Hand-over note after the visit to a hotel group

They need a hotel delivery robot. Night staff lose hours carrying towels, drinks and food to rooms. The robot takes two orders per trip, for two guests, and neither guest may reach the other's order.

**Orders**
- One order is up to 280 wide, 350 deep and 280 mm high; the other is the same but 200 mm high. Each weighs up to 10 kg.
- A spilled half-litre drink must not reach the electronics.
- The guest identifies himself at a screen. His door opens within 3.5 s, and never presses on a hand with more than 75 N.

**Size**
- At most 480 mm wide, 550 mm long and 1,100 mm high; at most 70 kg empty.
- It turns round inside a 700 mm circle, because the lifts are small.

**Driving, fully loaded, on carpet and stone indoors**
- At least 1.2 m/s on the level, and a stop within 1 m from full speed.
- Ramps to 8 degrees, thresholds to 12 mm, lift gaps to 35 mm.
- It must see people, things left on the floor, and stairs.
- Without power it stays put on a ramp, yet staff can still push it away.

**Power**
- 8 hours of work on a charge.
- It uses the hotel's existing docks: two sprung pins 70 mm apart, 72 mm above the floor, 29.4 V and 4 A. The robot's side must never be live.
- A technician changes the battery with the robot standing.

**Business**
- 3,000 a year, at a middle price.
- We build service machines. Moulds pay at this volume; press tools for large sheet metal do not. Assembly is by hand, with ordinary screwdrivers and spanners.

The designer's answer:

**What the brief means in forces**

I plan for 63 kg empty, so 83 kg loaded, or 814 N.
- Holding on 8 degrees: 814 × sin 8 = 113 N.
- Braking down that ramp at 0.5 m/s²: 113 + 83 × 0.5 = 155 N. This sizes the drive.
- Stopping from 1.5 m/s at 1.5 m/s²: 0.75 m, or 0.9 m with 0.1 s to react.

**Two orders in a narrow body**

1. *Compartments one above the other.* Side by side, two orders need 560 mm against 480 allowed. One behind the other they need 700 mm against 550. Stacked, the openings are 320 × 315 and 320 × 235 mm and the tubs are 409 mm deep.

2. *Doors that slide up and down.* A hinged door over a 320 mm opening would swing at least that far into the guest. The upper leaf slides down 320 mm and the lower one up 245 mm. They run in two planes with 4 mm between them, so each uses the space in front of the other compartment. The open upper leaf stands in front of the shut lower door, and the open lower leaf behind the shut upper one.

3. *One rail per side for both leaves.* Each 12 mm rail has two carriages. The middle buffer ends the travel of both.

4. *Both edges of a leaf are driven.* Pulled at one edge, a leaf could put 48 N × 354 mm = 17 N m of skew on its 45 mm carriages. A worm gear motor between the compartments therefore turns a belt on each side through half shafts.
   - A 30-tooth, 3 mm pulley has a pitch radius of 14.3 mm, so 0.65 N m gives 45 N, or 40 N after losses. The upper leaf weighs about 9 N.
   - At 120 mm/s the longer travel takes 2.7 s.
   - The worm holds the leaf without current. The current limit stops the push at 48 N, and a stall reverses the door.

5. *Each compartment is a tray.* A 7 mm sill and a sealed joint between tub and front wall hold more than 0.8 litre. A cover and a rubber strip are there to turn what overflows away from the boards below.

**Turning in a lift, and keeping grip on a ramp**

6. *Two driven wheels near the middle, four castors.* A steered axle cannot turn on the spot. About this axle the rear corners, with their lamps, sweep a 625 mm circle.

7. *Hub motors.* They need no gearbox or chain in the 420 mm body. The ramp case asks 155 / 2 × 0.0825 = 6.4 N m of each; they are rated at 7 and peak at 18. At 174 rpm the 165 mm tyre runs 1.5 m/s.

8. *Sprung wheels.* At a ramp's foot the castors bridge the corner, and the axle must drop 124 × tan 8 × 218 / 342 = 11 mm. Rigid wheels would hang in the air. I allow 18 mm down and 15 up. Two 1.4 N/mm springs, pressed in 45 mm, and the wheel's own weight put 165 N on each tyre.

9. *A vertical slide, no swing arm.* On a 100 mm arm pivoted at axle height, 78 N of braking would change the tyre's load by 78 × 82.5 / 100 = 64 N. On two upright rods it changes nothing.
   - The tyre stands 59 mm outside the rods. Its 165 N puts 4.9 N m on each 57 mm ball bush, and 78 N of braking adds 3.3 N m at right angles. Together that is 5.9 N m, about 155 N near each end, plus about 70 N of side load from the same braking, against a rating of 657 N.
   - If the robot grounds on its two wheels, each rod takes 12 N m: 71 MPa in 12 mm hardened shaft.

10. *Two fixed wheels 6 mm off the floor.* One meets a threshold ahead of each castor pair and splits 12 mm into about 6 and 6. A 75 mm castor needs a push of 1.08 times its load at 12 mm, but 0.65 at 6 mm.

11. *Axle ahead of the centre of gravity.* The springs then do not lift the tail in braking. Empty, about 45 N m holds the tail down, and braking at 1.5 m/s² takes 28.

**Stopping without falling on its nose**

12. *Motors stop it, spring brakes hold it.* The brakes hold 2 × 8 / 0.0825 = 194 N against 113. The red button first tells the wheel driver to brake on its ramp. A relay cuts drives and brakes 1.4 s later, when the robot stands. A held button at the rear frees the brakes from the battery, also with the main switch off. If the battery is dead, a small reserve battery behind the power board feeds them. The power board keeps it charged and watches its voltage, and the robot takes no order while it is low.

**Seeing through a closed body**

13. *A slot at 210 to 231 mm.* The laser scanner looks out between base and body; the body stands on four posts inside a dark neck. Two depth cameras sit under its beam: one looks up 20 degrees, the other down 30 for steps and low objects. Ultrasonic and infrared sensors cover the near field. Four of them watch the floor by the castors at creeping speed.

**Frame and skin**

14. *Steel below, aluminium above.* The 5 mm pan is bent into a well between the wheels. A 4 mm deck and 3 mm body floor stand on turned posts. Extruded uprights carry screw ports and, at the front, the rails' reference edge, which saves brackets.

15. *Moulded ABS covers.* They give the rounded 3 mm skin, lugs and bosses in one piece each.

**Making, at 3,000 a year**
- Covers, doors, tubs, cap and neck: injection-moulded ABS, drafted. Lug holes that lie across the pull are drilled in a jig.
- Lenses: moulded polycarbonate. Belt clamps: acetal. Buffers and bump stops: TPU.
- Pan, deck, floor, shelves, head plate and brackets: laser-cut, and bent where needed. No press tools. The sheet-metal shop also presses in the clinch nuts, studs and standoffs.
- Uprights: our own 6063 profiles, sawn and drilled.
- Wheel carriers: milled 6061, with axle groove and bush seats in one set-up.
- Rods, posts, half shafts and belt eccentrics: turned.
- Bought: hub motors with brakes, castors, ball bushes, rails, door motors, belts, pulleys, both batteries, wheel driver, computers, screen and sensors.

**Cables**
- Most leads pass the deck in grommets, and one trunk rises from the base in the left rear corner. No cable moves with a door. The wheel leads have slack for the springs.
- The rear cover's leads end in one plug and the front cover's in two, on loops long enough to plug in before the cover goes on.
- Charging runs through blocking diodes, so the contacts are never live.

**Assembly**
1. Castors, fixed wheels, driver, computer, rods and posts onto the pan.
2. Wheel units, bump stops and springs onto the rods, then clips.
3. Battery tray; deck with scanner, boards, reserve battery and neck; depth cameras.
4. Body floor with uprights, shelves with door motors, head plate.
5. Rails, shafts and belts. An eccentric tightens each belt.
6. Tubs, front wall, sealant, cap, doors.
7. Side shells, battery from behind, hatch, board cover, rear shell.
8. Rear and front covers, plugged in first.

To change the battery: four cover screws and one plug, then two screws and two plugs.

**Check against the brief**

The model does not yet include two changes named below: the buffer and timed cut-off for a supply failure, and a contact bumper or safety scanner.
- Size: met, 423 × 493 × 1,000 mm over sensors and stop button. Turning circle: met, 625 mm.
- Mass: 63 kg by estimate; to be weighed.
- Order sizes, separate access and opening time: met. Order weight: met, 98 N × 332 mm / 8 puts under 30 MPa in the 1.5 mm steel shelf. Guests identify themselves at the touchscreen in the cap.
- Spill: met on the level in an empty tub. A full-size box takes 280 × 350 × 7 mm = 0.69 litre of its room, so some then runs over. Nose down on a ramp or in braking, half a litre runs over the sill; whether the cover and strip then keep all of it from the electronics is to be tested; if they don't, the cover needs a gasket, and the open holes in the body floor must be closed.
- Door force: 48 N plus the upper leaf's 9 N, as it slides down, is 57 N steady. The first impact is to be tested; there is no safety edge, and one must be added if the impact passes 75 N.
- Speed: met, 1.5 m/s. Stop: 0.9 m by calculation, to be tested.
- Ramp: torque met. Braking down it needs a friction of 155 / 330 = 0.47; wet stone is to be tested, and if the tyres slip, stronger springs must load them more.
- Threshold: to be tested. Loaded and from standstill, a square 12 mm edge needs a friction of about 0.65 by estimate, so the robot takes thresholds with a run at 0.6 m/s.
- Lift gap: to be tested; a castor sinks 4 mm into 35 and needs a push of 0.53 times its load to leave it.
- Holding without power: brake torque met; the tyres need a friction of 113 / 330 = 0.34, to be tested on wet stone.
- Dock: met, contacts 70 mm apart and 72 mm above the floor, behind diodes. Battery change: met, as listed above.
- Pushing by hand: met, also with a dead battery. The brakes have no hand lever, as one would not fit in the 2 mm between brake and wheel carrier, so without a reserve a dead battery would leave the robot stuck. The reserve battery feeds the brakes for 12 Wh / 36 W = 20 minutes.
- 8 hours: 720 Wh / 85 W = 8.5 h, on an estimated mean power; to be tested. The charging diodes' voltage drop leaves the pack a little short of full, which may use up the half hour in hand. Aged to 80%, the pack gives 6.8 h: the measured mean power must be 72 W or less, or the pack must grow.
- Seeing people, objects and stairs: to be tested. There is no contact bumper, and the scanner isn't specified as a safety type. That stays open: a risk assessment must settle before release which of the two to add.
- Price: not costed; parts, moulds and labour still have to be, against a figure to be asked of the buyer. Tooling limit: met. Hand assembly: met; the clinch nuts, studs and standoffs need a small press, so the sheet-metal shop presses them in before it delivers.
- Weak spot: if the whole supply fails at speed, the brakes shut at once. By estimate an empty robot then tips about 9 degrees onto its front fixed wheel. That could hurt a bystander, so a safe stop without supply is missed. Before release a buffer ahead of the red button's relay must feed the wheel driver and brakes while the driver, unprompted, stops the robot on its ramp. The relay must still cut both 1.4 s after the failure, so that the brakes shut even if the motors have not stopped it. Still to be worked out are the buffer's size, how the driver notices the failure, and what takes the energy of the stop, 83 × 1.5² / 2 = 93 J, when the battery cannot. The stop is to be tested.

design.py (build123d, millimetres) builds the pieces and their assembly, and ends with product, the parts list, where each made piece names the folder of its shop programs. Its other words: bodies: what moves as one, the first standing still; joins: how the copies of a body hold; joints: a tree, each at 0 in the pose drawn; stops: copies that meet at the end of a range; couples: gears, screws, belts and cables; rolls: how it runs on the floor; springs: their two ends; cables: drawn only; order: each copy with the way it comes from, and how far; show: about six seconds of the product at work; along: threaded on before the wire is fixed; in_place: wound, tied or threaded where it sits; carries: the load of its use; yearly: how many are made in a year; spec: the ratings, loads, sizes and flows of such a product; drives: what moves each axis; tools: tool points with their payload. Part 1 of 4:

FILE: design.py
"""Hotel delivery robot: two stacked compartments behind two sliding doors, on a base with two hub motors and four castors."""

import functools
import math

from build123d import *


def tan(degrees):
    return math.tan(math.radians(degrees))


def sin(degrees):
    return math.sin(math.radians(degrees))


def cos(degrees):
    return math.cos(math.radians(degrees))


def pair(x, *rest):
    """A place on the right and its mirror on the left."""
    return [(x, *rest), (-x, *rest)]


def four(x, y):
    return pair(x, -y) + pair(x, y)


SIDES = (1, -1)  # right, left
CLEAR = {3: 3.4, 4: 4.5, 5: 5.5, 6: 6.6, 8: 9}  # ISO 273, medium
WIDE = {3: 3.6, 4: 4.8, 5: 5.8, 6: 7}  # ISO 273, coarse
CLINCH_HOLE, STANDOFF_HOLE, STANDOFF_H = 5.4, 4.2, 10  # self-clinching M4 nut and M3 standoff
PILOT = {2.9: 2.3, 3.5: 2.7}  # tapping screws in plastic
BOSS_D = {2.9: 6, 3.5: 7.2}

# Outline
WIDTH, DEPTH, HEIGHT = 420, 490, 1000
CORNER, BOW = 65, 5
CORNER_X, CORNER_Y = WIDTH / 2 - CORNER, DEPTH / 2 - CORNER - BOW
WALL, RIB, RIM, GAP = 3, 1.8, 7, 1
DRAFT, LONG_DRAFT, SHUT_OFF = 1, 0.6, 3
LIP_Z, SKIRT_Z, SLOT_Z, BAND_Z, CAP_Z = 28, 38, 210, 231, 942
LIP_END, LIP_RUN = -188, 7
SEAM_Y = -178  # front edge of the side shells
PILLAR_FRONT, PILLAR_BACK, SEAM_SLANT = -90, 25, 22
NOSE_LEAN, NOSE_EDGE = 1, 6
LEDGE_Z, LEDGE_BACK, SILL_Z = 242, 6, 274
HOOK_H = 5  # lip behind the cap's skirt
SHELL_RIBS_Z, SHELL_RIBS_Y, SHELL_RIB_X = (330, 480, 660, 810), (-110, 60), 198
GROOVE_RIB_Y, GROOVE_RIB_X = -170.1, 193
LUG_W, LUG_END, LUG_SEAT, LUG_WASHER = 16, 7, 8, (4.3, 12, 1)

# Fittings of the base
STOP_Z, STOP_CUP, STOP_FLOOR, STOP_HOLE = 152, 56, -221, 16.2  # 16 mm panel switch; latched, its head still stands 1 proud
EYE_X, EYE_Z, EYE_D = 13, 193, 16
SONAR_SEAT, SONAR_SCREW_X, REAR_SONAR_AT = -229, 30, (231.5, 160)
LAMP_Z, LAMP_H, LAMP_X, LAMP_END, LAMP_SLANT = 161, 18, 83, -186, 10
REAR_LAMP_X, REAR_LAMP_Y = 162, 150
REBATE, LAND, LENS_T, LENS_PLAY = 1.5, 2.5, 2, 0.4
LAMP_SEAT, REAR_LAMP_SEAT, LAMP_SCREWS = (130, -218), (184, 178), 28
FITTING_D, FITTING_W, FITTING_Y, FITTING_TURN = 12, 22, 98, 30
FITTING_UP, FITTING_L = 12, 8
SENSOR_SOCKET, SENSOR_PLUG, SENSOR_LEAD = (4, 6.5, 5), (12, 9, 4), 2.5  # an angled plug: its lead leaves along the wall
CONTACT_X, CONTACT_Z, CONTACT_D, CONTACT_H, CONTACT_SEAT = 35, 72, 24, 6, 239
CONTACT_STEM, CONTACT_NECK, CONTACT_M, CONTACT_L, CONTACT_RELIEF = 8, 1, 6, 15, (4.5, 2)
CONTACT_WASHER, CONTACT_NUT, TERMINAL_T, TERMINAL_L = 1.6, 3, 0.8, 21.5
SWITCH_AT, SWITCH_HOLE, SWITCH_SEAT = (75, 150), 20, 239
FAN_AT, FAN_S, FAN_T, FAN_PITCH, FAN_SEAT = (-70, 143), 60, 15, 50, 232
SPEAKER_Z, SPEAKER_SEAT, SPEAKER_PITCH = 820, 232, 64
RELEASE_AT, RELEASE_D = (0, 240.5, 857), 18  # the button that frees the brakes while it is held

# Doors and compartments
UPPER_DOOR, LOWER_DOOR = (565, 940), (276, 578)
UPPER_END, LOWER_END, LOWER_INSET = -181, -199, 12
DOOR_LIP, DOOR_RIBS, DOOR_RIB_PITCH = 8, 14, 24
EAR_Y, EAR_Z = -203, 924
UPPER_TRAVEL, LOWER_TRAVEL = 320, 245
BAY_W, BAY_D, BAY_R = 320, 409, 18
OPENINGS = (620, 315), (286, 235)  # lower edge, height
BAY_SILL = 7  # keeps the load off the doors
SEAL_GAP = 2
UPPER_BAY, LOWER_BAY = [(z - BAY_SILL, height + BAY_SILL) for z, height in OPENINGS]  # floor, height
SURROUND_Y, SURROUND_X, SURROUND_R = -218, 178, 47
SLIT_X, SLIT_Z = (179, 191), (271, 926)
CAMERA_DOWN, CAMERA_WINDOW, CAMERA_PITCH = 36, (60, 14), 84

# Cap
CAP_TOP, CAP_SLOPE, CAP_EDGE = 977, 2.5, 12
SCREEN_Y, SCREEN_Z, SCREEN_TILT = -55, 987, 7
PAD, PAD_R, PAD_FALL, PAD_SLOPE = (276, 218), 22, 28, 55
GLASS, GLASS_R, PANEL, ACTIVE = (254, 174), 12, (230, 150), (217, 136)
SCREEN_WINDOW = (PANEL[0] + 4, PANEL[1] + 4, 3)
TAPE_T = 0.5  # foam tape under the glass
READER_Y, READER_D = -203, 18
MIC_Y, MIC_R = 165, 35
CAP_SCREWS = pair(184, -112) + pair(184, 115)
CAP_PLANE = Plane((0, 0, CAP_TOP), (1, 0, 0), (0, -sin(CAP_SLOPE), cos(CAP_SLOPE)))
SCREEN_PLANE = Plane((0, SCREEN_Y, SCREEN_Z), (1, 0, 0), (0, -sin(SCREEN_TILT), cos(SCREEN_TILT)))

# Chassis
PAN_T, PAN_Z, WELL_X, WELL_Y, WING_Z, WING_INSET = 5, 28, 127, 93, 100, 10
PAN_TOP, WING_TOP = PAN_Z + PAN_T, WING_Z + PAN_T
WHEEL_ROOM = (-113, WELL_Y + 2 * PAN_T)
PAN_BACK, TAB_X, TAB_W, TAB_Y, TAB_Z, TAB_END = 221, 85, 30, 235, 78, 68  # two tabs, bent down, take the rear cover
DECK_T, FLOOR_T, PLATE_INSET, DECK_Z, DECK_FRONT, FLOOR_Z = 4, 3, 9, 181, -208, 236
DECK_TOP, FLOOR_TOP = DECK_Z + DECK_T, FLOOR_Z + FLOOR_T
POST_D, POST_THREAD, POST_DRILL = 16, 12, 16
DECK_POSTS, NECK_POSTS = pair(176, -124) + pair(176, 114), pair(150, -70) + pair(150, 160)
NOSE_LUGS, SIDE_LUGS, CORNER_LUG = pair(50, -224) + pair(150, -221), [(192, 116), (192, 160)], (193, -150)
FLOOR_SENSORS = pair(76, -222) + pair(85, 209)  # they look down, ahead of the castors either way, and guard docking and reversing at 0.2 m/s
NECK_INSET, NECK_NOSE, NECK_WALL, NECK_FLANGE = 8, (25, -132), 2.5, 15
NECK_SCREWS = pair(191, -64) + pair(191, 140)
HATCH_X, HATCH_Y, HATCH_T, HATCH_FOOT, HATCH_SCREWS = 104, 232, 2, 22, pair(60, 218)  # the way to the fuses and boards
TAIL_SCREWS, TAB_SCREWS, FLOOR_NOTCH_Y = pair(80, HATCH_Y + WALL, 197), pair(TAB_X, TAB_Y + WALL, TAB_Z), -20
BAND_SCREWS = pair(110, -196)
LID_X, LID_Y, LID_R, LID_SCREWS = 114, (-30, HATCH_Y), 20, pair(108, 215)  # shuts the body floor over the boards
DAM_W, DAM_H = 5, 6
GROMMET_HOLE, GROMMET_BORE, LEAD_GROMMET = 30, 24, (13, 10.5)
DECK_GROMMETS, TRUNK = pair(97, -90) + pair(108, 84) + pair(112, 132), (-138, 208)
COVER_SOCKET, COVER_FLANGE, COVER_SOCKET_SCREWS = (14, 16, 31), (36, 2.5), pair(13, 0)
NOSE_SOCKET_AT, TAIL_SOCKET_AT, LOOP_Z, LOOP_PITCH = (132, -120), (-122, 180), 164, 3.6  # each cover's leads make a loop under the deck, and end in a plug
NOSE_SADDLE_Y, TAIL_SADDLE_X, LEAD_CLIP_Y, LEAD_CLIP_Z = -163, 110, -168, 84
LIDAR_Y, LIDAR_D, LIDAR_BASE, LIDAR_H, LIDAR_PITCH = -166, 60, 62, 46, 48
LIDAR_WINDOW = (36, 43)  # its beam passes 4 over the depth cameras and 6 under the band
DEPTH_CAMERA, DEPTH_CAMERA_PITCH, DEPTH_CAMERA_NOTCH = (26, 9, 10), 18, (30, -238)  # two depth cameras and their notch in the slot's floor
DEPTH_CAMERA_X, LOOK_UP, LOOK_DOWN = 15, 20, 30
DEPTH_CAMERA_SEATS = [
    Plane((DEPTH_CAMERA_X, -232.5, 206), (1, 0, 0), (0, sin(LOOK_UP), cos(LOOK_UP))),  # it sees from 10 degrees down to 50 up
    Plane((-DEPTH_CAMERA_X, -232, 208), (1, 0, 0), (0, -sin(LOOK_DOWN), cos(LOOK_DOWN))),  # it sees the floor from 120 ahead of the nose on; a stop from 1.5 m/s takes 900
]
PERCH_T, PERCH_Y, PERCH_FOOT, PERCH_SCREWS, PERCH_PRONG, PERCH_FORK_Z = 1.5, -213, 15.5, pair(18, -202.5), 9, 195
BATTERY, BATTERY_BACK, BATTERY_PLAY, BATTERY_EAR = (150, 270, 70), 170, 1, (101, 24, 3)
TRAY_T, TRAY_WALL, TRAY_FRONT, TRAY_STUDS = 2, 35, -120, pair(55, -111) + pair(55, 145)
BATTERY_Z, BATTERY_SCREWS = WING_TOP + TRAY_T, pair(91, BATTERY_BACK, WING_TOP + TRAY_WALL - BATTERY_EAR[1] / 2)
BATTERY_PAD, PAD_T, PAD_Y = (100, 30, 4), 6, -78  # squeezed by a third between pack and deck
SADDLE_X, SADDLES_UP = 136, (70, 250)
DRIVER, DRIVER_Y, COMPUTER, COMPUTER_Y, BOX_SCREWS = (150, 94, 31), 34, (150, 90, 38), -167, four(81, 28)
BOARD_T, BOARD_R, BOARD_EDGE, BOARD_HOLE = 1.6, 3, 5, 3.2
POWER_BOARD, POWER_AT, POWER_PROP_X, MAIN_FUSE, FUSE_PEG = (160, 110), (0, 125), 9, (39, -33), 2.4
MOTION_BOARD, MOTION_AT = (150, 70), (0, 22)
DOOR_BOARD, DOOR_BOARD_AT = (100, 70), (0, 130)
LAMP_BOARD, LAMP_PLUG = (70, 36), (-27, 0)
RESERVE, RESERVE_AT, RESERVE_SCREWS = (70, 22, 38), (50, 195), pair(41, 0)  # frees the brakes when the main battery is dead
POWER_PLUGS = dict(battery=(60, -34), wheels=(60, 4), charge=(66, 32), switch=(-4, 46), stop=(-3, -48), motion=(-28, -48), computer=(-72, -32), lidar=(-72, -22), fan=(-72, -12), head=(-72, 8), doors=(21, 18), left_brake=(-49, 1), right_brake=(-37, 1), release=(-16, 37), reserve=(50, 46))
MOTION_PLUGS = dict(supply=(0, 28), doors=(-26, 28), pack=(30, 28), rear_sonar=(34, -28), computer=(-40, -28), driver=(-20, -28), front_sonar=(20, -28))
MOTION_LAMP_PLUGS, MOTION_SENSOR_PLUGS = four(56, 28), [p for y in (-10, 0, 10, -20, 20) for p in pair(70, y)]
DOOR_PLUGS, DOOR_SWITCH_PLUGS = dict(supply=(30, 27), bus=(0, 27), upper=(28, -27), lower=(2, -27)), [(7 * k - 35, -27) for k in range(4)]

# Wheels and suspension
WHEEL_D, WHEEL_W, WHEEL_DISC = 165, 45, 116
TRACK, AXLE_D, AXLE_FLATS, AXLE_L = 340, 20, 18, 74
AXLE_Y, AXLE_Z = -25, WHEEL_D / 2  # ahead of the centre of gravity, so that the springs do not lift the tail in braking
CASTORS, CASTOR_D, CASTOR_W, CASTOR_TRAIL, CASTOR_HOLES = pair(125, -173) + pair(138, 169), 75, 25, 24, four(25.75, 30.75)  # as far out as they swivel clear of the covers and the sensors' plugs
# A lower fixed castor, 6 off the floor, meets a threshold ahead of each pair and splits 15 mm into 9 and 6.
CLIMBERS, CLIMBER_H, CLIMBER_PLATE, CLIMBER_HOLES = [(0, -201), (0, 141)], 94, (76, 64), four(30, 22)
# Each wheel slides on two upright rods, so that neither pulling nor braking changes its load.
# The controller slows from 1.5 to 0.6 m/s on ramps (to 10 degrees) and at thresholds (to 15 mm), and brakes at 1.5 m/s2, downhill at 0.5
CARRIER, CARRIER_X, CARRIER_Z, CARRIER_NOTCH, BOUNCE, DROOP = (30, 110, 60), 111, AXLE_Z + 3, 48, 15, 18  # the foot of a ramp takes 14 of the droop
CARRIER_TOP, GUIDE_BUSH = CARRIER_Z + CARRIER[2] / 2, (21, 57)
CLAMP, CLAMP_SCREWS, CLAMP_THREAD = (30, 46, 12), four(8.5, 16.5), 15
CLAMP_GROOVE = (AXLE_D + 0.05, AXLE_FLATS - 0.2)  # its flanks aim the axle; it is shallower than the axle, so that the screws squeeze the flats
ROD_Y, ROD_D, ROD_L, ROD_SEAT, ROD_SPIGOT = 40, 12, DECK_Z - PAN_TOP, 10, (9.9, 4.5)  # reamed seats in the pan hold the toe to 0.1 degree
RODS = [(s * CARRIER_X, AXLE_Y + y) for s in SIDES for y in (-ROD_Y, ROD_Y)]
CLIP_Z, CLIP_GROOVE, SEAT_WASHER, ROD_WASHER = 176, (9, 1.15), (13, 24, 2.5), (6.4, 18, 1.6)  # DIN 6799 size 9
STOP_D, STOP_FLANGE, BUMP_D, BUMP_BORE, DROOP_BORE = 28, 2.5, 18.5, 12.6, 11.5
SPRING_D, SPRING_WIRE, SPRING_COILS, SPRING_FREE = 24, 2, 11, 98  # 1.4 N/mm and 62 N as fitted; two, and the wheel's weight, put 165 N on a tyre, and 125 N at the foot of a ramp
SPRING_Z = CARRIER_TOP + STOP_FLANGE
SPRING_L = CLIP_Z - SEAT_WASHER[2] - STOP_FLANGE - SPRING_Z
BUMP_L, DROOP_L = (SPRING_L - BOUNCE) / 2, CARRIER_TOP - CARRIER[2] - DROOP - PAN_TOP
TYRE_WINDOW = (48, 60, 6)  # room in the deck for 5 mm past the bump stops

# Upper frame and door drives
HEAD_Z, HEAD_T, HEAD_INSET, HEAD_SHOULDER = 950, 2, 16, -172
HEAD_LIP_X, HEAD_LIP_Y, HEAD_LIP_DOWN, HEAD_LIP_SCREW = 80, 232, 42, (60, 918)  # takes the top of the rear shell
UPRIGHT_X, WEB, UPRIGHT_FLANGE, PORT_OUT, PORT_W, PORT_D = 166, 5, 31.5, 4, 10, 4.2
UPRIGHT_L, WEB_X = HEAD_Z - FLOOR_TOP, UPRIGHT_X + WEB
DOOR_POST, DOOR_POST_PORTS = (-170, -16), (-138, -21)
REAR_UPRIGHT_Y, REAR_UPRIGHT, REAR_PORTS = 160, (-21, 21), (-16, 16)
SHELF_T, SHELF_DROP, SHELF_BACK, SHELF_UP, SHELF_LIP_X = 1.5, 24, 203, 36, 124
SHELF_SCREWS_Y, SHELF_SCREW_DOWN, SHELF_SCREW_UP = (-112, -38, REAR_UPRIGHT_Y), 14, 26
SHELVES = (LOWER_BAY[0] - WALL, UPPER_BAY[0] - WALL)
LINER_SCREW_X, REAR_SCREW_X, SURROUND_SCREW_X, SURROUND_LUG_Y = 60, 108, 90, -203
RAIL_Y, RAIL_W, RAIL_H, RAIL_PITCH, RAIL_HOLES, RAIL_END, RAIL_SINK = -158, 12, 8, 25, 28, 10, 4.5  # miniature rail, size 12
RAIL_Z, RAIL_DATUM = 259, (2, 3)  # the rail is pushed against a rib of the post
RAIL_SCREWS_Z = [RAIL_Z + k * RAIL_PITCH for k in range(0, RAIL_HOLES, 3)]
BUFFERS_Z, BUFFER_D, BUFFER_H = [RAIL_SCREWS_Z[k] for k in (0, 4, 9)], 9.6, 3.5
CARRIAGE_L, CARRIAGE_W, CARRIAGE_H, CARRIAGE_HOLES = 45.4, 27, 13, four(10, 10)
LOWER_CARRIAGE, UPPER_CARRIAGE = BUFFERS_Z[0] + (BUFFER_D + CARRIAGE_L) / 2, BUFFERS_Z[2] - (BUFFER_D + CARRIAGE_L) / 2
BLADE_X, BLADE_T = WEB_X + CARRIAGE_H, 2
BELT_PITCH, BELT_W, BELT_BACK, BELT_LAND, BELT_TOOTH, PULLEY_TEETH = 3, 9, 0.8, 0.38, 1.15, 30  # HTD 3M
PITCH_R = BELT_PITCH * PULLEY_TEETH / (2 * math.pi)
PULLEY_FLANGE, PULLEY_FACE, PULLEY_RIM, PULLEY_HUB = 32, 10.3, 1.2, (20, 7.5)
PULLEY_X, PULLEY_W = WEB_X + 1.2, PULLEY_FACE + 2 * PULLEY_RIM
BELT_X = PULLEY_X + PULLEY_W / 2
SHAFT_Z, LOWER_SHAFT_Y, UPPER_SHAFT_Y, LOWER_SPAN, UPPER_SPAN = 556, -86, -46, 300, 375
ECCENTRIC_D, ECCENTRIC_L, ECCENTRIC_HEX, ECCENTRIC_THROW, ECCENTRIC_HOLE = 9.95, 14.2, (13, 6.5), 1.6, 4.2  # tightens a belt
LOWER_CLAMP, UPPER_CLAMP = SHAFT_Z - 90 * BELT_PITCH, SHAFT_Z + 117 * BELT_PITCH
GRIP, GRIP_FLOOR, GRIP_SCREWS = (18, 12.1), 2, pair(5.5, -9)
SHAFT_D, SHAFT_X, SHAFT_L, SHAFT_FLAT, SHAFT_FLAT_L = 8, 33, 160, 3, 10
COUPLING_X, COUPLING, COUPLING_SCREWS = 32.5, (19, 25), 6.5
GEARBOX, GEARBOX_END, GEARBOX_HOLES, CAN = (33, 58, 40), 18, [(y, z) for y in (-35, 13) for z in (-15, 15)], (31.5, 52)
GEARBOX_THREAD, MOTOR_FLAT_L, MOTOR_WASHER = 6, 12, 0.8
HANGER_T, HANGER_L, HANGER_FLANGE, HANGER_DOWN, HANGER_STUDS = 2, 130, 30, 24, [(18, -50), (18, 0), (18, 50)]
HANGER_Y = (LOWER_SHAFT_Y + UPPER_SHAFT_Y) / 2
END_SWITCH_Y, END_SWITCH_PITCH = -124, 20
END_SWITCHES_Z = (LOWER_CLAMP, LOWER_CLAMP + LOWER_TRAVEL, UPPER_CLAMP - UPPER_TRAVEL, UPPER_CLAMP)
UPPER_FOOT = dict(x=201, y=-186, z=(UPPER_CARRIAGE - 18, UPPER_CARRIAGE + 10), tip=205)
LOWER_FOOT = dict(x=175.5, y=-203, z=(LOWER_CARRIAGE - 1, LOWER_CARRIAGE + 23), tip=171)
FOOT_END = 5
GUIDE_T, GUIDE_X, GUIDE_TIP, GUIDE_Y, GUIDE_Z, GUIDE_PITCH = 1.5, 188, 197, -172, 610, 14
SCREEN_COMPUTER, SCREEN_COMPUTER_Y = (110, 72, 16), 50


# Sketches and bodies that several pieces share


def facing(point, way, across=None):
    """The plane at a point that looks along way."""
    return Plane(point, across or ((0, 1, 0) if abs(way[0]) > 0.99 else (1, 0, 0)), way)


UP, DOWN, FRONT, BACK, RIGHT, LEFT = (0, 0, 1), (0, 0, -1), (0, -1, 0), (0, 1, 0), (1, 0, 0), (-1, 0, 0)


def front_curve(inset, corner_x=CORNER_X, side=0):
    """Seven points of the bowed front and its two corners, from left to right."""
    r, bow = CORNER - inset, 2 * math.degrees(math.atan(BOW / corner_x))
    right = [(corner_x + r * sin(a), -CORNER_Y - r * cos(a)) for a in (bow, 45, 90 - side)]
    return [(-x, y) for x, y in right[::-1]] + [(0, inset - DEPTH / 2)] + right


def outline(inset=0.0):
    """The body's plan."""
    front = front_curve(inset)
    back = [(x, -y) for x, y in front]
    with BuildSketch() as plan:
        with BuildLine():
            for k in (0, 2, 4):
                ThreePointArc(front[k : k + 3])
                ThreePointArc(back[k : k + 3])
            Line(front[0], back[0])
            Line(front[-1], back[-1])
        make_face()
    return plan.sketch


def prism(inset, z0=-50, z1=HEIGHT + 50, taper=0):
    with BuildPart() as body:
        extrude(Plane.XY.offset(z0) * outline(inset), amount=z1 - z0, taper=taper)
    return body.part


def across(points, x0=-WIDTH, x1=WIDTH):
    """An outline seen from the side, drawn across the robot."""
    with BuildPart() as bar:
        with BuildSketch(Plane.YZ.offset(x0)):
            Polygon(*points, align=None)
        extrude(amount=x1 - x0)
    return bar.part


def block(x0, x1, y0, y1, z0, z1):
    return Solid.make_box(x1 - x0, y1 - y0, z1 - z0, Plane((x0, y0, z0)))


def cone(plane, d, length, draft=DRAFT):
    """A drafted pin that is d across at the plane and widens behind it."""
    return Solid.make_cone(d / 2 + length * tan(draft), d / 2, length, plane.offset(-length))


def boss(plane, screw, length, hole=9):
    """A boss for a tapping screw, with its seat in the plane."""
    return cone(plane, BOSS_D[screw], length, LONG_DRAFT) - cone(plane, PILOT[screw] + 0.1, hole, -LONG_DRAFT)


def fin(plane, w, t, length, draft=DRAFT):
    """A drafted rib or tab that grows from the plane."""
    with BuildPart() as rib:
        with BuildSketch(plane):
            Rectangle(w, t)
        extrude(amount=length, taper=draft)
    return rib.part


def lug(screw, way, reach):
    """A tab that points along way; its top lies at the screw, whose hole is drilled after moulding."""
    with BuildPart() as tab:
        with BuildSketch(Plane(screw, way, UP)):
            Polygon((LUG_END, LUG_W / 2), (-reach, LUG_W / 2 + reach / 10), (-reach, -LUG_W / 2 - reach / 10), (LUG_END, -LUG_W / 2), align=None)
        extrude(amount=2 * WALL, both=True)
        with BuildSketch(Plane(screw, way, Vector(way).cross(Vector(UP)))):  # a flat seat on a drafted root
            rise = (reach - LUG_SEAT) * tan(LONG_DRAFT)
            Polygon((LUG_END, 0), (-LUG_SEAT, 0), (-reach, rise), (-reach, -WALL - rise), (-LUG_SEAT, -WALL), (LUG_END, -WALL), align=None)
        extrude(amount=LUG_W, both=True, mode=Mode.INTERSECT)
    return tab.part


def lug_holes(screws):
    """Drills the lugs of the part that is being built."""
    with Locations(*[(x, y, z + GAP) for x, y, z in screws]):
        Cylinder(WIDE[4] / 2, WALL + 2 * GAP, align=(Align.CENTER, Align.CENTER, Align.MAX), mode=Mode.SUBTRACT)


def both(shape):
    return [shape, shape.mirror(Plane.YZ)]


# Doors


def layer(z0, z1, draft, end):
    """A level slice that is z0 to z1 high at y = end, and drafted toward the front."""
    y0, y1 = -DEPTH / 2 - 5, end + 60
    a, b = (end - y0) * tan(draft), (y1 - end) * tan(draft)
    return across([(y0, z0 + a), (y1, z0 - b), (y1, z1 + b), (y0, z1 - a)])


@functools.cache
def door_room(upper):
    inset, (z0, z1), end = (0, UPPER_DOOR, UPPER_END) if upper else (LOWER_INSET, LOWER_DOOR, LOWER_END)
    with BuildPart() as room:
        add(prism(inset + WALL))
        add(layer(z0 + WALL, z1 - WALL, LONG_DRAFT, end), mode=Mode.INTERSECT)
        add(prism(inset + DOOR_LIP))
        add(block(-WIDTH, WIDTH, end, 0, z0 - 60, z1 + 60))
        if upper:  # the top corners fall away under the cap's ears
            add(across([(end, EAR_Z - 2 * GAP), (end, z1 + 60), (EAR_Y, z1 + 60), (EAR_Y, z1)]))
    return room.part


def door(upper):
    inset, (z0, z1), end, foot = (0, UPPER_DOOR, UPPER_END, UPPER_FOOT) if upper else (LOWER_INSET, LOWER_DOOR, LOWER_END, LOWER_FOOT)
    within = prism(inset + WALL / 2)
    ribbed = (within - prism(inset + DOOR_LIP)) & layer(z0 + WALL / 2, z1 - WALL / 2, LONG_DRAFT, end)
    guides = [GUIDE_Z + s * GUIDE_PITCH / 2 for s in SIDES] * upper
    with BuildPart() as leaf:
        add(prism(inset))
        add(layer(z0, z1, LONG_DRAFT, end), mode=Mode.INTERSECT)
        add(door_room(upper), mode=Mode.SUBTRACT)
        for k in range(DOOR_RIBS):  # upright ribs, flush with the lips, slide past a load that leans on them
            x = (k - (DOOR_RIBS - 1) / 2) * DOOR_RIB_PITCH
            add(ribbed & fin(facing((x, inset - DEPTH / 2, (z0 + z1) / 2), BACK), RIB, z1 - z0, 30, LONG_DRAFT))
        for z in (*foot["z"], *guides):  # bosses for the brackets and guides
            add(both(boss(facing((foot["x"], foot["y"], z), BACK), 2.9, 30, 15) & within))
            add(both(fin(facing((foot["x"] + 10, foot["y"] - 21, z), BACK), 16, RIB, 20, LONG_DRAFT) & within))
    return leaf.part


def make_upper_door():
    return door(True)


def make_lower_door():
    return door(False)


# Front base cover and its lamps


NOSE_CORNER_X = CORNER_X - 1.5
NOSE_FOOT = Pos(0, -DEPTH / 2, LIP_Z) * Rot(-NOSE_LEAN, 0, 0) * Pos(0, DEPTH / 2, -LIP_Z)


@functools.cache
def nose(inset):
    """The front of the base: it leans back a little, and its sides and top are drafted."""
    reach = CORNER_Y + 60
    curve = front_curve(inset, NOSE_CORNER_X, LONG_DRAFT)
    tail = (curve[-1][0] + reach * tan(LONG_DRAFT), curve[-1][1] + reach)
    top = Plane((0, PILLAR_FRONT, SLOT_Z - inset), RIGHT, (0, -sin(LONG_DRAFT), cos(LONG_DRAFT)))
    with BuildPart() as body:
        with BuildSketch(Plane(NOSE_FOOT)):
            with BuildLine():
                for k in (0, 2, 4):
                    ThreePointArc(curve[k : k + 3])
                Polyline(curve[-1], tail, (-tail[0], tail[1]), curve[0])
            make_face()
        extrude(amount=BAND_Z)
        split(bisect_by=top, keep=Keep.BOTTOM)
        fillet(body.faces().sort_by(Axis.Z)[-1].edges().sort_by(Axis.Y)[:-1], NOSE_EDGE - inset)
    return body.part


def nose_wall(y, z, along):
    """A seat on the inside of the front cover's right wall."""
    x, inward = NOSE_CORNER_X + CORNER - WALL + (CORNER_Y + y) * tan(LONG_DRAFT), Vector(-cos(LONG_DRAFT), sin(LONG_DRAFT), 0)
    return Plane(NOSE_FOOT * Plane((x, y, z), Vector(along).cross(inward), inward).location)


def slanted_seam(z):
    return PILLAR_FRONT + (SLOT_Z - z) * tan(SEAM_SLANT)


def lamp_patch(inset):
    """What a front lamp takes of the corner."""
    low, high, far = LAMP_Z - LAMP_H / 2 + inset, LAMP_Z + LAMP_H / 2 - inset, -DEPTH / 2 - 5
    flare = (LAMP_END - far) * tan(LONG_DRAFT)
    with BuildPart() as patch:
        with BuildSketch(Plane.XZ.offset(-far)) as front:
            Polygon((LAMP_X + inset, high + 2), (LAMP_X + inset + LAMP_SLANT, low - 2), (WIDTH, low - 2), (WIDTH, high + 2), align=None)
        extrude(amount=far - LAMP_END, taper=DRAFT)
        with BuildSketch(Plane.YZ) as side:
            Polygon((far, low - flare), (LAMP_END - inset - LAMP_SLANT, low), (LAMP_END - inset, high), (far, high + flare), align=None)
            fillet(side.vertices().sort_by(Axis.X)[2:], 4 - inset)
        extrude(amount=WIDTH, mode=Mode.INTERSECT)
    return patch.part


def stop_cup(grow=0.0):
    """The round recess of the stop button."""
    with BuildPart() as cup:
        add(cone(facing((0, STOP_FLOOR + grow, STOP_Z), BACK), STOP_CUP - 6 + 2 * grow, 30, 7))
        fillet(cup.edges().sort_by(Axis.Y)[-1], 4 + grow)
    return cup.part


def stop_recess():
    return stop_cup() + cone(facing((0, STOP_FLOOR + WALL, STOP_Z), BACK), STOP_HOLE, 5)


def fitting_planes():
    """Where the square fittings sit on the right side: corner, front cover, side shell."""
    corner, side = LIP_Z + FITTING_UP, SKIRT_Z + FITTING_UP
    out = (cos(FITTING_TURN), -sin(FITTING_TURN), 0)
    return [
        Plane((NOSE_CORNER_X + CORNER * out[0], -CORNER_Y + CORNER * out[1], corner), UP, out),
        Plane((NOSE_CORNER_X + CORNER + (CORNER_Y - FITTING_Y) * tan(LONG_DRAFT), -FITTING_Y, side), UP, (cos(LONG_DRAFT), -sin(LONG_DRAFT), 0)),
        Plane((WIDTH / 2, FITTING_Y, side), UP, RIGHT),
    ]


def mirrored(plane):
    flip = lambda v: (-v.X, v.Y, v.Z)
    return Plane(flip(plane.origin), flip(plane.x_dir), flip(plane.z_dir))


FITTINGS = [q for p in fitting_planes() for q in (p, mirrored(p))]
FRONT_COVER_LUGS = [(x, y, WING_Z) for x, y in NOSE_LUGS]


@functools.cache
def front_cover_room():
    edge = lambda y, z: (y, z + (y - LIP_END) * tan(LONG_DRAFT))
    far, top = -DEPTH / 2 - GAP, SLOT_Z + 60
    with BuildPart() as room:
        add(nose(WALL))
        add(across([(far - 3, -40), edge(far, LIP_Z + 0.5), edge(LIP_END, LIP_Z + 0.5), edge(LIP_END + LIP_RUN, SKIRT_Z - 1.5), edge(slanted_seam(SKIRT_Z) - 2 * GAP, SKIRT_Z - 1.5), (slanted_seam(top) - 2 * GAP, top), (90, top), (90, -40)]))
        with BuildSketch(Plane.XY.offset(SLOT_Z - 20)):  # the top clears the depth cameras, the scanner and the neck
            r = LIDAR_D / 2 + 3 * GAP
            side = [DEPTH_CAMERA_NOTCH, (r, LIDAR_Y), (r + 2, NECK_NOSE[1] + GAP), (WIDTH / 2 - NECK_INSET - 3, PILLAR_FRONT - GAP), (WIDTH / 2 - NECK_INSET - 2, PILLAR_FRONT + 8)]
            Polygon(*side, *[(-x, y) for x, y in side[::-1]], align=None)
        extrude(amount=80)
    return room.part


def front_cover_moulding():
    within = nose(WALL - 1)
    with BuildPart() as cover:
        add(nose(0))
        add(front_cover_room(), mode=Mode.SUBTRACT)
        add(stop_cup(WALL) & within)
        add(stop_recess(), mode=Mode.SUBTRACT)
        add(both(cone(facing((EYE_X, SONAR_SEAT, EYE_Z), BACK), EYE_D + 0.2, 20)), mode=Mode.SUBTRACT)
        add(both(lamp_patch(0) - nose(REBATE)) + both(lamp_patch(LAND)), mode=Mode.SUBTRACT)
        seats = [(SONAR_SCREW_X, SONAR_SEAT, EYE_Z)] + [(*LAMP_SEAT, LAMP_Z + s * LAMP_SCREWS / 2) for s in SIDES]
        for seat in seats:
            add(both(boss(facing(seat, BACK), 2.9, 25, seat[1] - SONAR_SEAT + 8 if seat[1] == SONAR_SEAT else 15) & within))
        add([lug(p, BACK, 25) & within for p in FRONT_COVER_LUGS])
    return cover.part


def make_front_cover():
    with BuildPart() as cover:
        add(front_cover_moulding())
        lug_holes(FRONT_COVER_LUGS)
        with Locations(*FITTINGS[:4]):
            Cylinder(FITTING_D / 2 + 0.1, 4 * WALL, mode=Mode.SUBTRACT)
    return cover.part


def make_right_lamp_lens():
    with BuildPart() as lens:
        add(lamp_patch(LENS_PLAY))
        add(nose(REBATE - LENS_T), mode=Mode.INTERSECT)
        add(nose(REBATE), mode=Mode.SUBTRACT)
    return lens.part


def other_hand(piece):
    with BuildPart() as twin:
        mirror(piece, about=Plane.YZ)
    return twin.part


def make_left_lamp_lens():
    return other_hand(make_right_lamp_lens())


# Side shells, rear shell and rear cover


def side_blank(inset):
    """The side shell's outline, drawn outward with its draft."""
    back, top = DEPTH / 2 + 20, CAP_Z - GAP / 2
    corners = [
        (SEAM_Y - 0.5, top, 4), (SEAM_Y - 0.5, BAND_Z, 4), (slanted_seam(BAND_Z), BAND_Z, 16), (slanted_seam(SKIRT_Z), SKIRT_Z - 0.5, 4), (back, SKIRT_Z - 0.5, 4),
        (back, SLOT_Z, 4), (PILLAR_BACK - 8, SLOT_Z, 4), (PILLAR_BACK + 8, BAND_Z, 14), (back, BAND_Z, 4), (back, top, 4),
    ]  # fmt: skip
    with BuildPart() as blank:
        with BuildSketch(Plane.YZ.offset(CORNER_X - 1)) as side:
            Polygon(*[c[:2] for c in corners], align=None)
            for y, z, r in corners:
                fillet(side.vertices().sort_by_distance((y, z, 0))[0], r)
            if inset:
                offset(amount=-inset)
        extrude(amount=CORNER + 2, taper=LONG_DRAFT)
    return blank.part


@functools.cache
def side_shell_room():
    with BuildPart() as room:
        add(prism(WALL))
        add(side_blank(WALL), mode=Mode.INTERSECT)
        add([prism(RIM), block(0, CORNER_X + GAP / 2, -DEPTH, DEPTH, -50, HEIGHT + 50)])
    return room.part


def rear_lamp_patch(inset, z):
    with BuildPart() as patch:
        with BuildSketch(Plane.YZ.offset(WIDTH / 2 + 2)):
            with Locations((REAR_LAMP_Y + 60, z)):
                RectangleRounded(120 - 2 * inset, LAMP_H - 2 * inset, 6 - inset)
        extrude(amount=REAR_LAMP_X + inset - WIDTH / 2 - 2, taper=LONG_DRAFT)
    return patch.part


SIDE_SHELL_LUGS = [(x, y, WING_Z) for x, y in SIDE_LUGS] + [(*CORNER_LUG, FLOOR_Z)]


@functools.cache
def side_shell_moulding():
    within, root = prism(WALL - 1), WIDTH / 2 - WALL + 1
    mid, tall = (BAND_Z + CAP_Z) / 2, CAP_Z - BAND_Z - 2 * WALL
    with BuildPart() as shell:
        add(prism(0))
        add(side_blank(0), mode=Mode.INTERSECT)
        add(side_shell_room(), mode=Mode.SUBTRACT)
        add(fin(facing((root, SEAM_Y + 2, (LEDGE_Z + CAP_Z) / 2), LEFT), WALL, CAP_Z - LEDGE_Z - 7, root - SLIT_X[1], LONG_DRAFT))  # the outer edge of the door slot
        add(fin(facing((root, GROOVE_RIB_Y, sum(SLIT_Z) / 2), LEFT), RIB, SLIT_Z[1] - SLIT_Z[0] + 2, root - GROOVE_RIB_X, LONG_DRAFT))  # the upper door's guide runs between these two
        add(fin(facing((root, DOOR_POST[1] + GAP + RIB / 2, GUIDE_Z), LEFT), RIB, 80, root - GROOVE_RIB_X, LONG_DRAFT))  # hooks behind the door post
        add(fin(facing((WIDTH / 2 - RIM, 0, CAP_Z + HOOK_H / 2 - 1), RIGHT), 2 * CORNER_Y - 10, HOOK_H + 2, WALL))
        add([fin(facing((root, 0, z), LEFT), 2 * CORNER_Y + 2, RIB, root - SHELL_RIB_X) for z in SHELL_RIBS_Z])
        add([fin(facing((root, y, mid), LEFT), RIB, tall, root - SHELL_RIB_X - 5.5) for y in SHELL_RIBS_Y])
        add([lug(p, LEFT, 20) & within for p in SIDE_SHELL_LUGS])
        add([boss(facing((*REAR_LAMP_SEAT, LAMP_Z + s * LAMP_SCREWS / 2), LEFT), 2.9, 30, 20) & within for s in SIDES])
        add([rear_lamp_patch(0, LAMP_Z) - prism(REBATE), rear_lamp_patch(LAND, LAMP_Z)], mode=Mode.SUBTRACT)
        with Locations(FITTINGS[4]):
            Cylinder(FITTING_D / 2 + 0.1, 4 * WALL, mode=Mode.SUBTRACT)
    return shell.part


@functools.cache
def make_right_side_shell():
    with BuildPart() as shell:
        add(side_shell_moulding())
        lug_holes(SIDE_SHELL_LUGS)
    return shell.part


def make_left_side_shell():
    return other_hand(make_right_side_shell())


def make_rear_lamp_lens():
    with BuildPart() as lens:
        add(rear_lamp_patch(LENS_PLAY, 0))
        add(prism(REBATE - LENS_T), mode=Mode.INTERSECT)
        add(prism(REBATE), mode=Mode.SUBTRACT)
    return lens.part


def back_blank(z0, z1, inset=0):
    return fin(facing((0, DEPTH / 2 - 15, (z0 + z1) / 2), BACK), 2 * (CORNER_X - inset) - GAP, z1 - z0 - 2 * inset, 20)


@functools.cache
def back_room(z0, z1):
    with BuildPart() as room:
        add(prism(WALL))
        add(back_blank(z0, z1, WALL), mode=Mode.INTERSECT)
        add(prism(RIM))
    return room.part


def back_wall(x, z):
    """A seat on the inside of the bowed back."""
    r = (CORNER_X**2 + BOW**2) / (2 * BOW) + CORNER - WALL
    outward = Vector(x, math.sqrt(r**2 - x**2), 0)
    return Plane(outward + (0, DEPTH / 2 - WALL - r, z), UP, -outward)


def well(point, d, hole, floor=WALL):
    """A round recess from the back down to a point, with a hole through its floor."""
    plane = facing(point, FRONT)
    return cone(plane, d, DEPTH / 2 + 2 - point[1]) + cone(plane.offset(floor), hole, floor + 1)


def well_wall(point, d, floor=WALL):
    return cone(facing(point, FRONT).offset(floor), d + 5, DEPTH / 2 + 5 - point[1]) & prism(WALL - 1)


HEAD_LIP_SCREWS = pair(HEAD_LIP_SCREW[0], HEAD_LIP_Y + HEAD_T + WALL, HEAD_LIP_SCREW[1])
REAR_SCREWS = [p for z in SHELVES for p in pair(REAR_SCREW_X, SHELF_BACK + SHELF_T + WALL, z + SHELF_SCREW_UP)] + HEAD_LIP_SCREWS
CONTACTS = pair(CONTACT_X, CONTACT_SEAT, CONTACT_Z)
MAIN_SWITCH = (SWITCH_AT[0], SWITCH_SEAT, SWITCH_AT[1])
FAN_SCREWS = [(FAN_AT[0] + x, FAN_SEAT, FAN_AT[1] + z) for x, z in four(FAN_PITCH / 2, FAN_PITCH / 2)]


def rear_shell_wells():
    return [well(p, 11, WIDE[4]) for p in REAR_SCREWS] + [well(RELEASE_AT, RELEASE_D + 6, STOP_HOLE)]


def make_rear_shell():
    z0, z1, within = BAND_Z, CAP_Z - GAP, prism(WALL - 1)
    with BuildPart() as shell:
        add(prism(0))
        add(back_blank(z0, z1), mode=Mode.INTERSECT)
        add(back_room(z0, z1), mode=Mode.SUBTRACT)
        add((prism(RIM - WALL) - prism(RIM)) & back_blank(z1 - 12, z1 + HOOK_H + 10, 10))
        add([fin(facing((0, DEPTH / 2, z), FRONT), 2 * CORNER_X - 4, RIB, 15) & (within - prism(RIM - 0.5)) for z in (380, 510, 740, 880)])
        add([well_wall(p, 11) for p in REAR_SCREWS] + [well_wall(RELEASE_AT, RELEASE_D + 6)])
        add(rear_shell_wells(), mode=Mode.SUBTRACT)
        add(both(boss(facing((SPEAKER_PITCH / 2, SPEAKER_SEAT, SPEAKER_Z), FRONT), 2.9, 15) & within))
        with BuildSketch(facing((0, DEPTH / 2 + 1, SPEAKER_Z), FRONT)):  # speaker grille
            with GridLocations(7, 1, 7, 1):
                SlotOverall(22, 3, rotation=90)
        extrude(amount=2 * WALL, taper=DRAFT, mode=Mode.SUBTRACT)
    return shell.part


def rear_cover_wells():
    return [well(p, CONTACT_D + 0.6, CONTACT_STEM + 0.2) for p in CONTACTS] + [well(MAIN_SWITCH, SWITCH_HOLE + 8, SWITCH_HOLE, 2.5)] + [well(p, 10, WIDE[4] + 0.4) for p in TAIL_SCREWS + TAB_SCREWS]


def make_rear_cover():
    within = prism(WALL - 1)
    with BuildPart() as cover:
        add(prism(0))
        add(back_blank(SKIRT_Z, SLOT_Z), mode=Mode.INTERSECT)
        add(back_room(SKIRT_Z, SLOT_Z), mode=Mode.SUBTRACT)
        add([well_wall(p, CONTACT_D + 0.6) for p in CONTACTS] + [well_wall(MAIN_SWITCH, SWITCH_HOLE + 8, 2.5)] + [well_wall(p, 10) for p in TAIL_SCREWS + TAB_SCREWS])
        add(rear_cover_wells(), mode=Mode.SUBTRACT)
        add(both(cone(facing((EYE_X, *REAR_SONAR_AT), FRONT), EYE_D + 0.2, 20)), mode=Mode.SUBTRACT)
        add(both(boss(facing((SONAR_SCREW_X, *REAR_SONAR_AT), FRONT), 2.9, 15, 8) & within))
        add([boss(facing(p, FRONT), 2.9, 15, 8) & within for p in FAN_SCREWS])
        with BuildSketch(facing((FAN_AT[0], DEPTH / 2 + 1, FAN_AT[1]), FRONT)):  # air inlet
            with GridLocations(6, 1, 7, 1):
                SlotOverall(48, 3.5, rotation=90)
        extrude(amount=3 * WALL, taper=DRAFT, mode=Mode.SUBTRACT)
    return cover.part


# Neck, band, surround and liners


def neck_body(inset, z0, z1):
    """The dark wall that shows in both slots."""
    x, y = WIDTH / 2 - NECK_INSET, PILLAR_FRONT + 2
    far = (2 * x - NECK_NOSE[0], 2 * y - NECK_NOSE[1])
    side = [NECK_NOSE, far, (far[0], DEPTH)]
    with BuildPart() as body:
        with BuildSketch(Plane((0, 0, z1), LEFT, DOWN)) as plan:
            add(outline(NECK_INSET))
            Polygon(*side, *[(-u, v) for u, v in side[::-1]], align=None, mode=Mode.INTERSECT)
            fillet(plan.vertices().sort_by(Axis.Y)[:4], NECK_FLANGE + 3)
            if inset:
                offset(amount=-inset)
        extrude(amount=z1 - z0, taper=DRAFT)
    return body.part


def neck_room():
    with BuildPart() as room:
        add([neck_body(NECK_WALL, DECK_TOP + WALL, FLOOR_Z - 0.5), neck_body(NECK_FLANGE, DECK_TOP, FLOOR_Z - 0.5)])
        add([cone(facing((x, y, DECK_TOP), DOWN), GROMMET_HOLE + 6, WALL) for x, y in DECK_GROMMETS[:2]])  # the flange clears the front grommets
    return room.part


def make_neck():
    with BuildPart() as neck:
        add(neck_body(0, DECK_TOP, FLOOR_Z - 0.5))
        add(neck_room(), mode=Mode.SUBTRACT)
        add(fin(facing((0, HATCH_Y, DECK_TOP), UP), 2 * (HATCH_X + 4 * GAP), 60, FLOOR_Z - DECK_TOP, SHUT_OFF), mode=Mode.SUBTRACT)  # open for the hatch
        with Locations(*[(x, y, DECK_TOP) for x, y in NECK_SCREWS]):
            Cylinder(WIDE[4] / 2, 2 * WALL, mode=Mode.SUBTRACT)
    return neck.part


def surround_body(inset, z0, z1, taper=0):
    """The plan of the wall round the two openings."""
    with BuildPart() as body:
        with BuildSketch(Plane.XY.offset(z0)):
            RectangleRounded(2 * (SURROUND_X - inset), -2 * (SURROUND_Y + inset), SURROUND_R - inset)
        extrude(amount=z1 - z0, taper=taper)
    return body.part


@functools.cache
def band_body(inset):
    """A ledge as wide as the body, and a sill in the lower door's plane with a well for the surround."""
    with BuildPart() as body:
        add(Pos(0, LEDGE_BACK) * prism(inset, BAND_Z - inset, LEDGE_Z - inset, DRAFT))
        add(prism(LOWER_INSET + inset - 0.5, BAND_Z, SILL_Z - inset, DRAFT))
        add(surround_body(-0.3 - inset, LEDGE_Z - inset, SILL_Z + 1, -LONG_DRAFT), mode=Mode.SUBTRACT)
        if not inset:
            fillet(body.faces().filter_by(Plane.XY).group_by(Axis.Z)[1].sort_by(SortBy.AREA)[0].outer_wire().edges(), WALL)
    return body.part


def make_band():
    with BuildPart() as band:
        add(band_body(0))
        add(band_body(WALL), mode=Mode.SUBTRACT)
        split(bisect_by=facing((0, SEAM_Y - GAP / 2, BAND_Z), (0, cos(DRAFT), sin(DRAFT))), keep=Keep.BOTTOM)
        with Locations(*[(x, y, LEDGE_Z) for x, y in BAND_SCREWS]):
            Hole(WIDE[4] / 2)
    return band.part


@functools.cache
def surround_room():
    return surround_body(WALL, 0, HEIGHT) + block(-WIDTH, WIDTH, SEAM_Y + WALL, 0, 0, HEIGHT)


SURROUND_LUGS = pair(SURROUND_SCREW_X, SURROUND_LUG_Y, HEAD_Z + HEAD_T + WALL)


def surround_moulding():
    z0, z1 = LEDGE_Z + 1, HEAD_Z - 1
    with BuildPart() as wall:
        add([surround_body(0, 0, HEIGHT), block(0.5 - SLIT_X[1], SLIT_X[1] - 0.5, SEAM_Y, 0, 0, HEIGHT)])
        add(layer(z0, z1, DRAFT, SEAM_Y), mode=Mode.INTERSECT)
        add(surround_room(), mode=Mode.SUBTRACT)
        add(both(block(SLIT_X[0], WIDTH, SEAM_Y - 1, 0, *SLIT_Z)), mode=Mode.SUBTRACT)
        for sill, height in OPENINGS:
            with BuildSketch(facing((0, SURROUND_Y, sill + height / 2), BACK)):
                RectangleRounded(BAY_W, height, BAY_R)
            extrude(amount=20, taper=DRAFT, mode=Mode.SUBTRACT)
        for x, y, top in SURROUND_LUGS:  # tabs that lie on the head plate
            add([block(x - 12, x + 12, SURROUND_Y, SURROUND_Y + WALL, z1 - 3, top), lug((x, y, top), BACK, y - SURROUND_Y - 1)])
            with Locations(facing((x, SURROUND_Y, SHELVES[1] - SHELF_SCREW_DOWN), FRONT)):
                Hole(WIDE[4] / 2)
    return wall.part


def make_surround():
    with BuildPart() as wall:
        add(surround_moulding())
        lug_holes(SURROUND_LUGS)
    return wall.part


def liner_place(bay):
    """A liner lies tipped by its draft, so that its floor is level."""
    return Pos(0, SURROUND_Y, bay[0]) * Rot(-LONG_DRAFT, 0, 0)


@functools.cache
def tub(bay, grow):
    with BuildPart() as body:
        with BuildSketch(facing((0, 0, bay[1] / 2), BACK)):
            RectangleRounded(BAY_W + 2 * grow, bay[1] + 2 * grow, BAY_R + grow)
        extrude(amount=BAY_D + grow, taper=LONG_DRAFT)
        fillet(body.faces().sort_by(Axis.Y)[-1].edges(), 10 + grow)
    return body.part


def behind_surround(bay, gap=SEAL_GAP):
    return liner_place(bay).inverse() * surround_body(WALL + gap, 0, HEIGHT + 50)


def camera_seat(bay):
    return facing((0, BAY_D + WALL + 9, bay[1] - CAMERA_DOWN), BACK)


def liner_gate(bay):
    return facing((0, camera_seat(bay).origin.Y, bay[1] / 2), BACK)


def liner_screws(bay):
    return [(liner_place(bay).inverse() * Pos(x, SHELF_BACK, bay[0] - WALL + SHELF_SCREW_UP)).position for x in (LINER_SCREW_X, -LINER_SCREW_X)]


def liner(bay):
    with BuildPart() as box:
        add(tub(bay, WALL))
        add(tub(bay, 0), mode=Mode.SUBTRACT)
        add(behind_surround(bay), mode=Mode.INTERSECT)
        add([boss(facing(p, BACK), 3.5, 10, 9.5) for p in liner_screws(bay)])
        add(cone(liner_gate(bay), 4.6, 10, -DRAFT))  # the sprue, cut off level with the bosses
        add(both(Pos(CAMERA_PITCH / 2, 0, 0) * boss(camera_seat(bay), 2.9, 10, 8.5)))
        with BuildSketch(camera_seat(bay)):  # window of the cargo camera and its lamp
            RectangleRounded(CAMERA_WINDOW[0] + 1, CAMERA_WINDOW[1] + 1, 4)
        extrude(amount=-15, taper=DRAFT, mode=Mode.SUBTRACT)
    return box.part


def make_upper_liner():
    return liner(UPPER_BAY)


def make_lower_liner():
    return liner(LOWER_BAY)

def liner_seal(bay):
    """A bead all round between a liner's rim and the surround, smoothed flush from inside."""
    with BuildPart() as bead:
        add(tub(bay, WALL))
        add(behind_surround(bay, 0), mode=Mode.INTERSECT)
        add([tub(bay, 0), behind_surround(bay)], mode=Mode.SUBTRACT)
    return bead.part


def make_upper_liner_seal():
    return liner_seal(UPPER_BAY)


def make_lower_liner_seal():
    return liner_seal(LOWER_BAY)


# Top cap


@functools.cache
def cap_body(inset):
    """A gently sloping top, out of which the screen's pad rises."""
    low = EAR_Z - 5 - inset
    spread = 2 * (PAD_FALL * tan(PAD_SLOPE) - inset / cos(PAD_SLOPE))
    on = lambda plane: lambda e: all(abs(plane.to_local_coords(e @ t).Z + inset) < 0.01 for t in (0, 0.5, 1)) and abs(e.center().X) < 180 and abs(e.center().Y) < 200
    with BuildPart() as body:
        add(prism(inset - (CAP_Z - low) * tan(DRAFT), low, HEIGHT, DRAFT))
        split(bisect_by=CAP_PLANE.offset(-inset), keep=Keep.BOTTOM)
        fillet(body.faces().sort_by(Axis.Z)[-1].edges(), CAP_EDGE - inset)
        with BuildSketch(SCREEN_PLANE.offset(-PAD_FALL)):
            RectangleRounded(PAD[0] + spread, PAD[1] + spread, PAD_R + spread / 2)
        extrude(amount=PAD_FALL - inset, taper=PAD_SLOPE)
        fillet(body.edges().filter_by(on(SCREEN_PLANE)), 8 - inset)
        fillet(body.edges().filter_by(on(CAP_PLANE)), 10 + inset)
    return body.part


@functools.cache
def cap_room():
    under = [(-DEPTH, CAP_Z), (EAR_Y, CAP_Z), (UPPER_END, EAR_Z), (SEAM_Y - 1.5, EAR_Z), (SEAM_Y - 0.5, CAP_Z), (DEPTH, CAP_Z), (DEPTH, EAR_Z - 60), (-DEPTH, EAR_Z - 60)]
    return cap_body(WALL) + across(under)


def on_cap(x, y, down=0):
    return Plane(CAP_PLANE.from_local_coords((x, y, -down)), RIGHT, CAP_PLANE.z_dir)


def make_top_cap():
    seat = HEAD_Z + HEAD_T
    within = Solid.make_box(2 * WIDTH, 2 * DEPTH, 100, Plane(CAP_PLANE.from_local_coords((-WIDTH, -DEPTH, -102)), RIGHT, CAP_PLANE.z_dir))
    with BuildPart() as cap:
        add(cap_body(0))
        add(cap_room(), mode=Mode.SUBTRACT)
        with BuildSketch(SCREEN_PLANE):
            RectangleRounded(GLASS[0] + 2.4, GLASS[1] + 2.4, GLASS_R + 1.2)
        extrude(amount=-REBATE, taper=SCREEN_TILT + DRAFT, mode=Mode.SUBTRACT)
        with BuildSketch(SCREEN_PLANE):
            RectangleRounded(*SCREEN_WINDOW)
        extrude(amount=-WALL - 1, taper=SCREEN_TILT + DRAFT, mode=Mode.SUBTRACT)
        with Locations(on_cap(0, READER_Y).origin):
            Cylinder(READER_D / 2 - 1.7, 4 * WALL, mode=Mode.SUBTRACT)
        with Locations(on_cap(0, MIC_Y).origin):  # six microphone holes
            with PolarLocations(MIC_R, 6):
                Cylinder(1, 4 * WALL, mode=Mode.SUBTRACT)
        add([boss(facing((x, y, seat), DOWN), 3.5, 40, on_cap(x, y, WALL + 0.5).origin.Z - seat) & within for x, y in CAP_SCREWS])
    return cap.part


# Sheet metal


def folded(t, *line):
    """The section of a sheet with bends of radius t; the metal lies left of the line."""
    line = [Vector(p) for p in line]
    ways = [(b - a).normalized() for a, b in zip(line, line[1:])]
    left = [Vector(-w.Y, w.X) * t for w in ways]
    other = [p + (a + b) / (1 + a.dot(b) / t**2) for p, a, b in zip(line, [Vector(), *left], [*left, Vector()])]
    with BuildSketch() as section:
        Polygon(*line, *other[::-1], align=None)
        for p, q, a, b in zip(line[1:], other[1:], ways, ways[1:]):
            outer, inner = (p, q) if a.cross(b).Z > 0 else (q, p)
            fillet(section.vertices().sort_by_distance(outer)[0], 2 * t)
            fillet(section.vertices().sort_by_distance(inner)[0], t)
    return section.sketch


def drill(d, places):
    """Through holes in the part that is being built."""
    with Locations(*places):
        Hole(d / 2)


def shifted(places, at):
    return [(x + at[0], y + at[1]) for x, y in places]


def board_holes(size):
    return four(size[0] / 2 - BOARD_EDGE, size[1] / 2 - BOARD_EDGE)


CASTOR_SCREWS = [p for at in CASTORS for p in shifted(CASTOR_HOLES, at)]
CLIMBER_STUDS = [p for at in CLIMBERS for p in shifted(CLIMBER_HOLES, at)]
SOCKET_SCREWS = [p for at in (*pair(*NOSE_SOCKET_AT), TAIL_SOCKET_AT) for p in shifted(COVER_SOCKET_SCREWS, at)]
DRIVER_SCREWS, COMPUTER_SCREWS = shifted(BOX_SCREWS, (0, DRIVER_Y)), shifted(BOX_SCREWS, (0, COMPUTER_Y))
POWER_HOLES = board_holes(POWER_BOARD) + [(POWER_PROP_X, s * (POWER_BOARD[1] / 2 - BOARD_EDGE)) for s in SIDES]
DECK_STANDOFFS = shifted(POWER_HOLES, POWER_AT) + shifted(board_holes(MOTION_BOARD), MOTION_AT)
SHELF_STANDOFFS = shifted(board_holes(DOOR_BOARD), DOOR_BOARD_AT)
SHELF_STUDS = shifted(HANGER_STUDS, (GEARBOX[0] / 2, HANGER_Y))
LIDAR_SCREWS = four(LIDAR_PITCH / 2, LIDAR_PITCH / 2)
PORTS = [p for y in (*DOOR_POST_PORTS, *(REAR_UPRIGHT_Y + v for v in REAR_PORTS)) for p in pair(UPRIGHT_X + PORT_OUT, y)]
HEAD_SCREWS = four(SCREEN_COMPUTER[0] / 2 + 6, 24)
HEAD_NUTS = pair(SURROUND_SCREW_X, SURROUND_LUG_Y) + shifted(HEAD_SCREWS, (0, SCREEN_COMPUTER_Y))
DRIVER_NOTCHES = pair(CORNER_LUG[0] + 5, CORNER_LUG[1])  # a screwdriver passes them to the side shells' front screws


def make_chassis_pan():
    end, tab = DEPTH / 2, TAB_Y - PAN_T
    with BuildPart() as pan:
        with BuildSketch(Plane.YZ):
            add(folded(PAN_T, (-end, WING_Z), (-WELL_Y, WING_Z), (-WELL_Y, PAN_Z), (WELL_Y, PAN_Z), (WELL_Y, WING_Z), (tab, WING_Z), (tab, TAB_END)))
        extrude(amount=WIDTH / 2, both=True)
        with BuildSketch() as plan:
            add(outline(WING_INSET))
            split(bisect_by=facing((0, PAN_BACK, 0), FRONT))
            with Locations(*pair(TAB_X, PAN_BACK)):
                Rectangle(TAB_W, 40)
            with Locations(*pair(WELL_X + 50, sum(WHEEL_ROOM) / 2)):  # room for the wheels
                RectangleRounded(100, WHEEL_ROOM[1] - WHEEL_ROOM[0], PAN_T - 1, mode=Mode.SUBTRACT)
            with Locations(*DRIVER_NOTCHES):
                Circle(11, mode=Mode.SUBTRACT)
                Rectangle(10, CORNER, align=(Align.CENTER, Align.MAX), mode=Mode.SUBTRACT)  # the front cover's leads slide in here
        extrude(amount=WING_TOP, mode=Mode.INTERSECT)
        drill(CLEAR[8], CASTOR_SCREWS)
        drill(6, CLIMBER_STUDS)
        drill(4, DRIVER_SCREWS + COMPUTER_SCREWS + NOSE_LUGS + [q for p in SIDE_LUGS for q in pair(*p)])
        with Locations(*[facing((x, TAB_Y, z), BACK) for x, _, z in TAB_SCREWS]):
            Hole(2, PAN_T + 1)
        drill(WIDE[6], DECK_POSTS)
        drill(WIDE[4] + 0.2, TRAY_STUDS)
        drill(ROD_SEAT, RODS)
        drill(FITTING_D + 0.5, FLOOR_SENSORS)
    return pan.part


def make_deck():
    with BuildPart() as deck:
        with BuildSketch() as plan:
            add(outline(PLATE_INSET))
            split(bisect_by=facing((0, DECK_FRONT, 0), BACK))
            fillet(plan.vertices().group_by(Axis.Y)[0], 8)
            with Locations(*DRIVER_NOTCHES):
                Circle(11, mode=Mode.SUBTRACT)
            with Locations(*pair(TRACK / 2, AXLE_Y)):
                RectangleRounded(*TYRE_WINDOW, mode=Mode.SUBTRACT)
        extrude(amount=DECK_T)
        drill(WIDE[6], DECK_POSTS + NECK_POSTS + RODS)
        drill(4, NECK_SCREWS + HATCH_SCREWS + PERCH_SCREWS + SOCKET_SCREWS + shifted(RESERVE_SCREWS, RESERVE_AT))
        drill(STANDOFF_HOLE, DECK_STANDOFFS)
        drill(CLEAR[3], shifted(LIDAR_SCREWS, (0, LIDAR_Y)))
        drill(40, [(0, LIDAR_Y)])
        drill(GROMMET_HOLE, DECK_GROMMETS)
    return deck.part
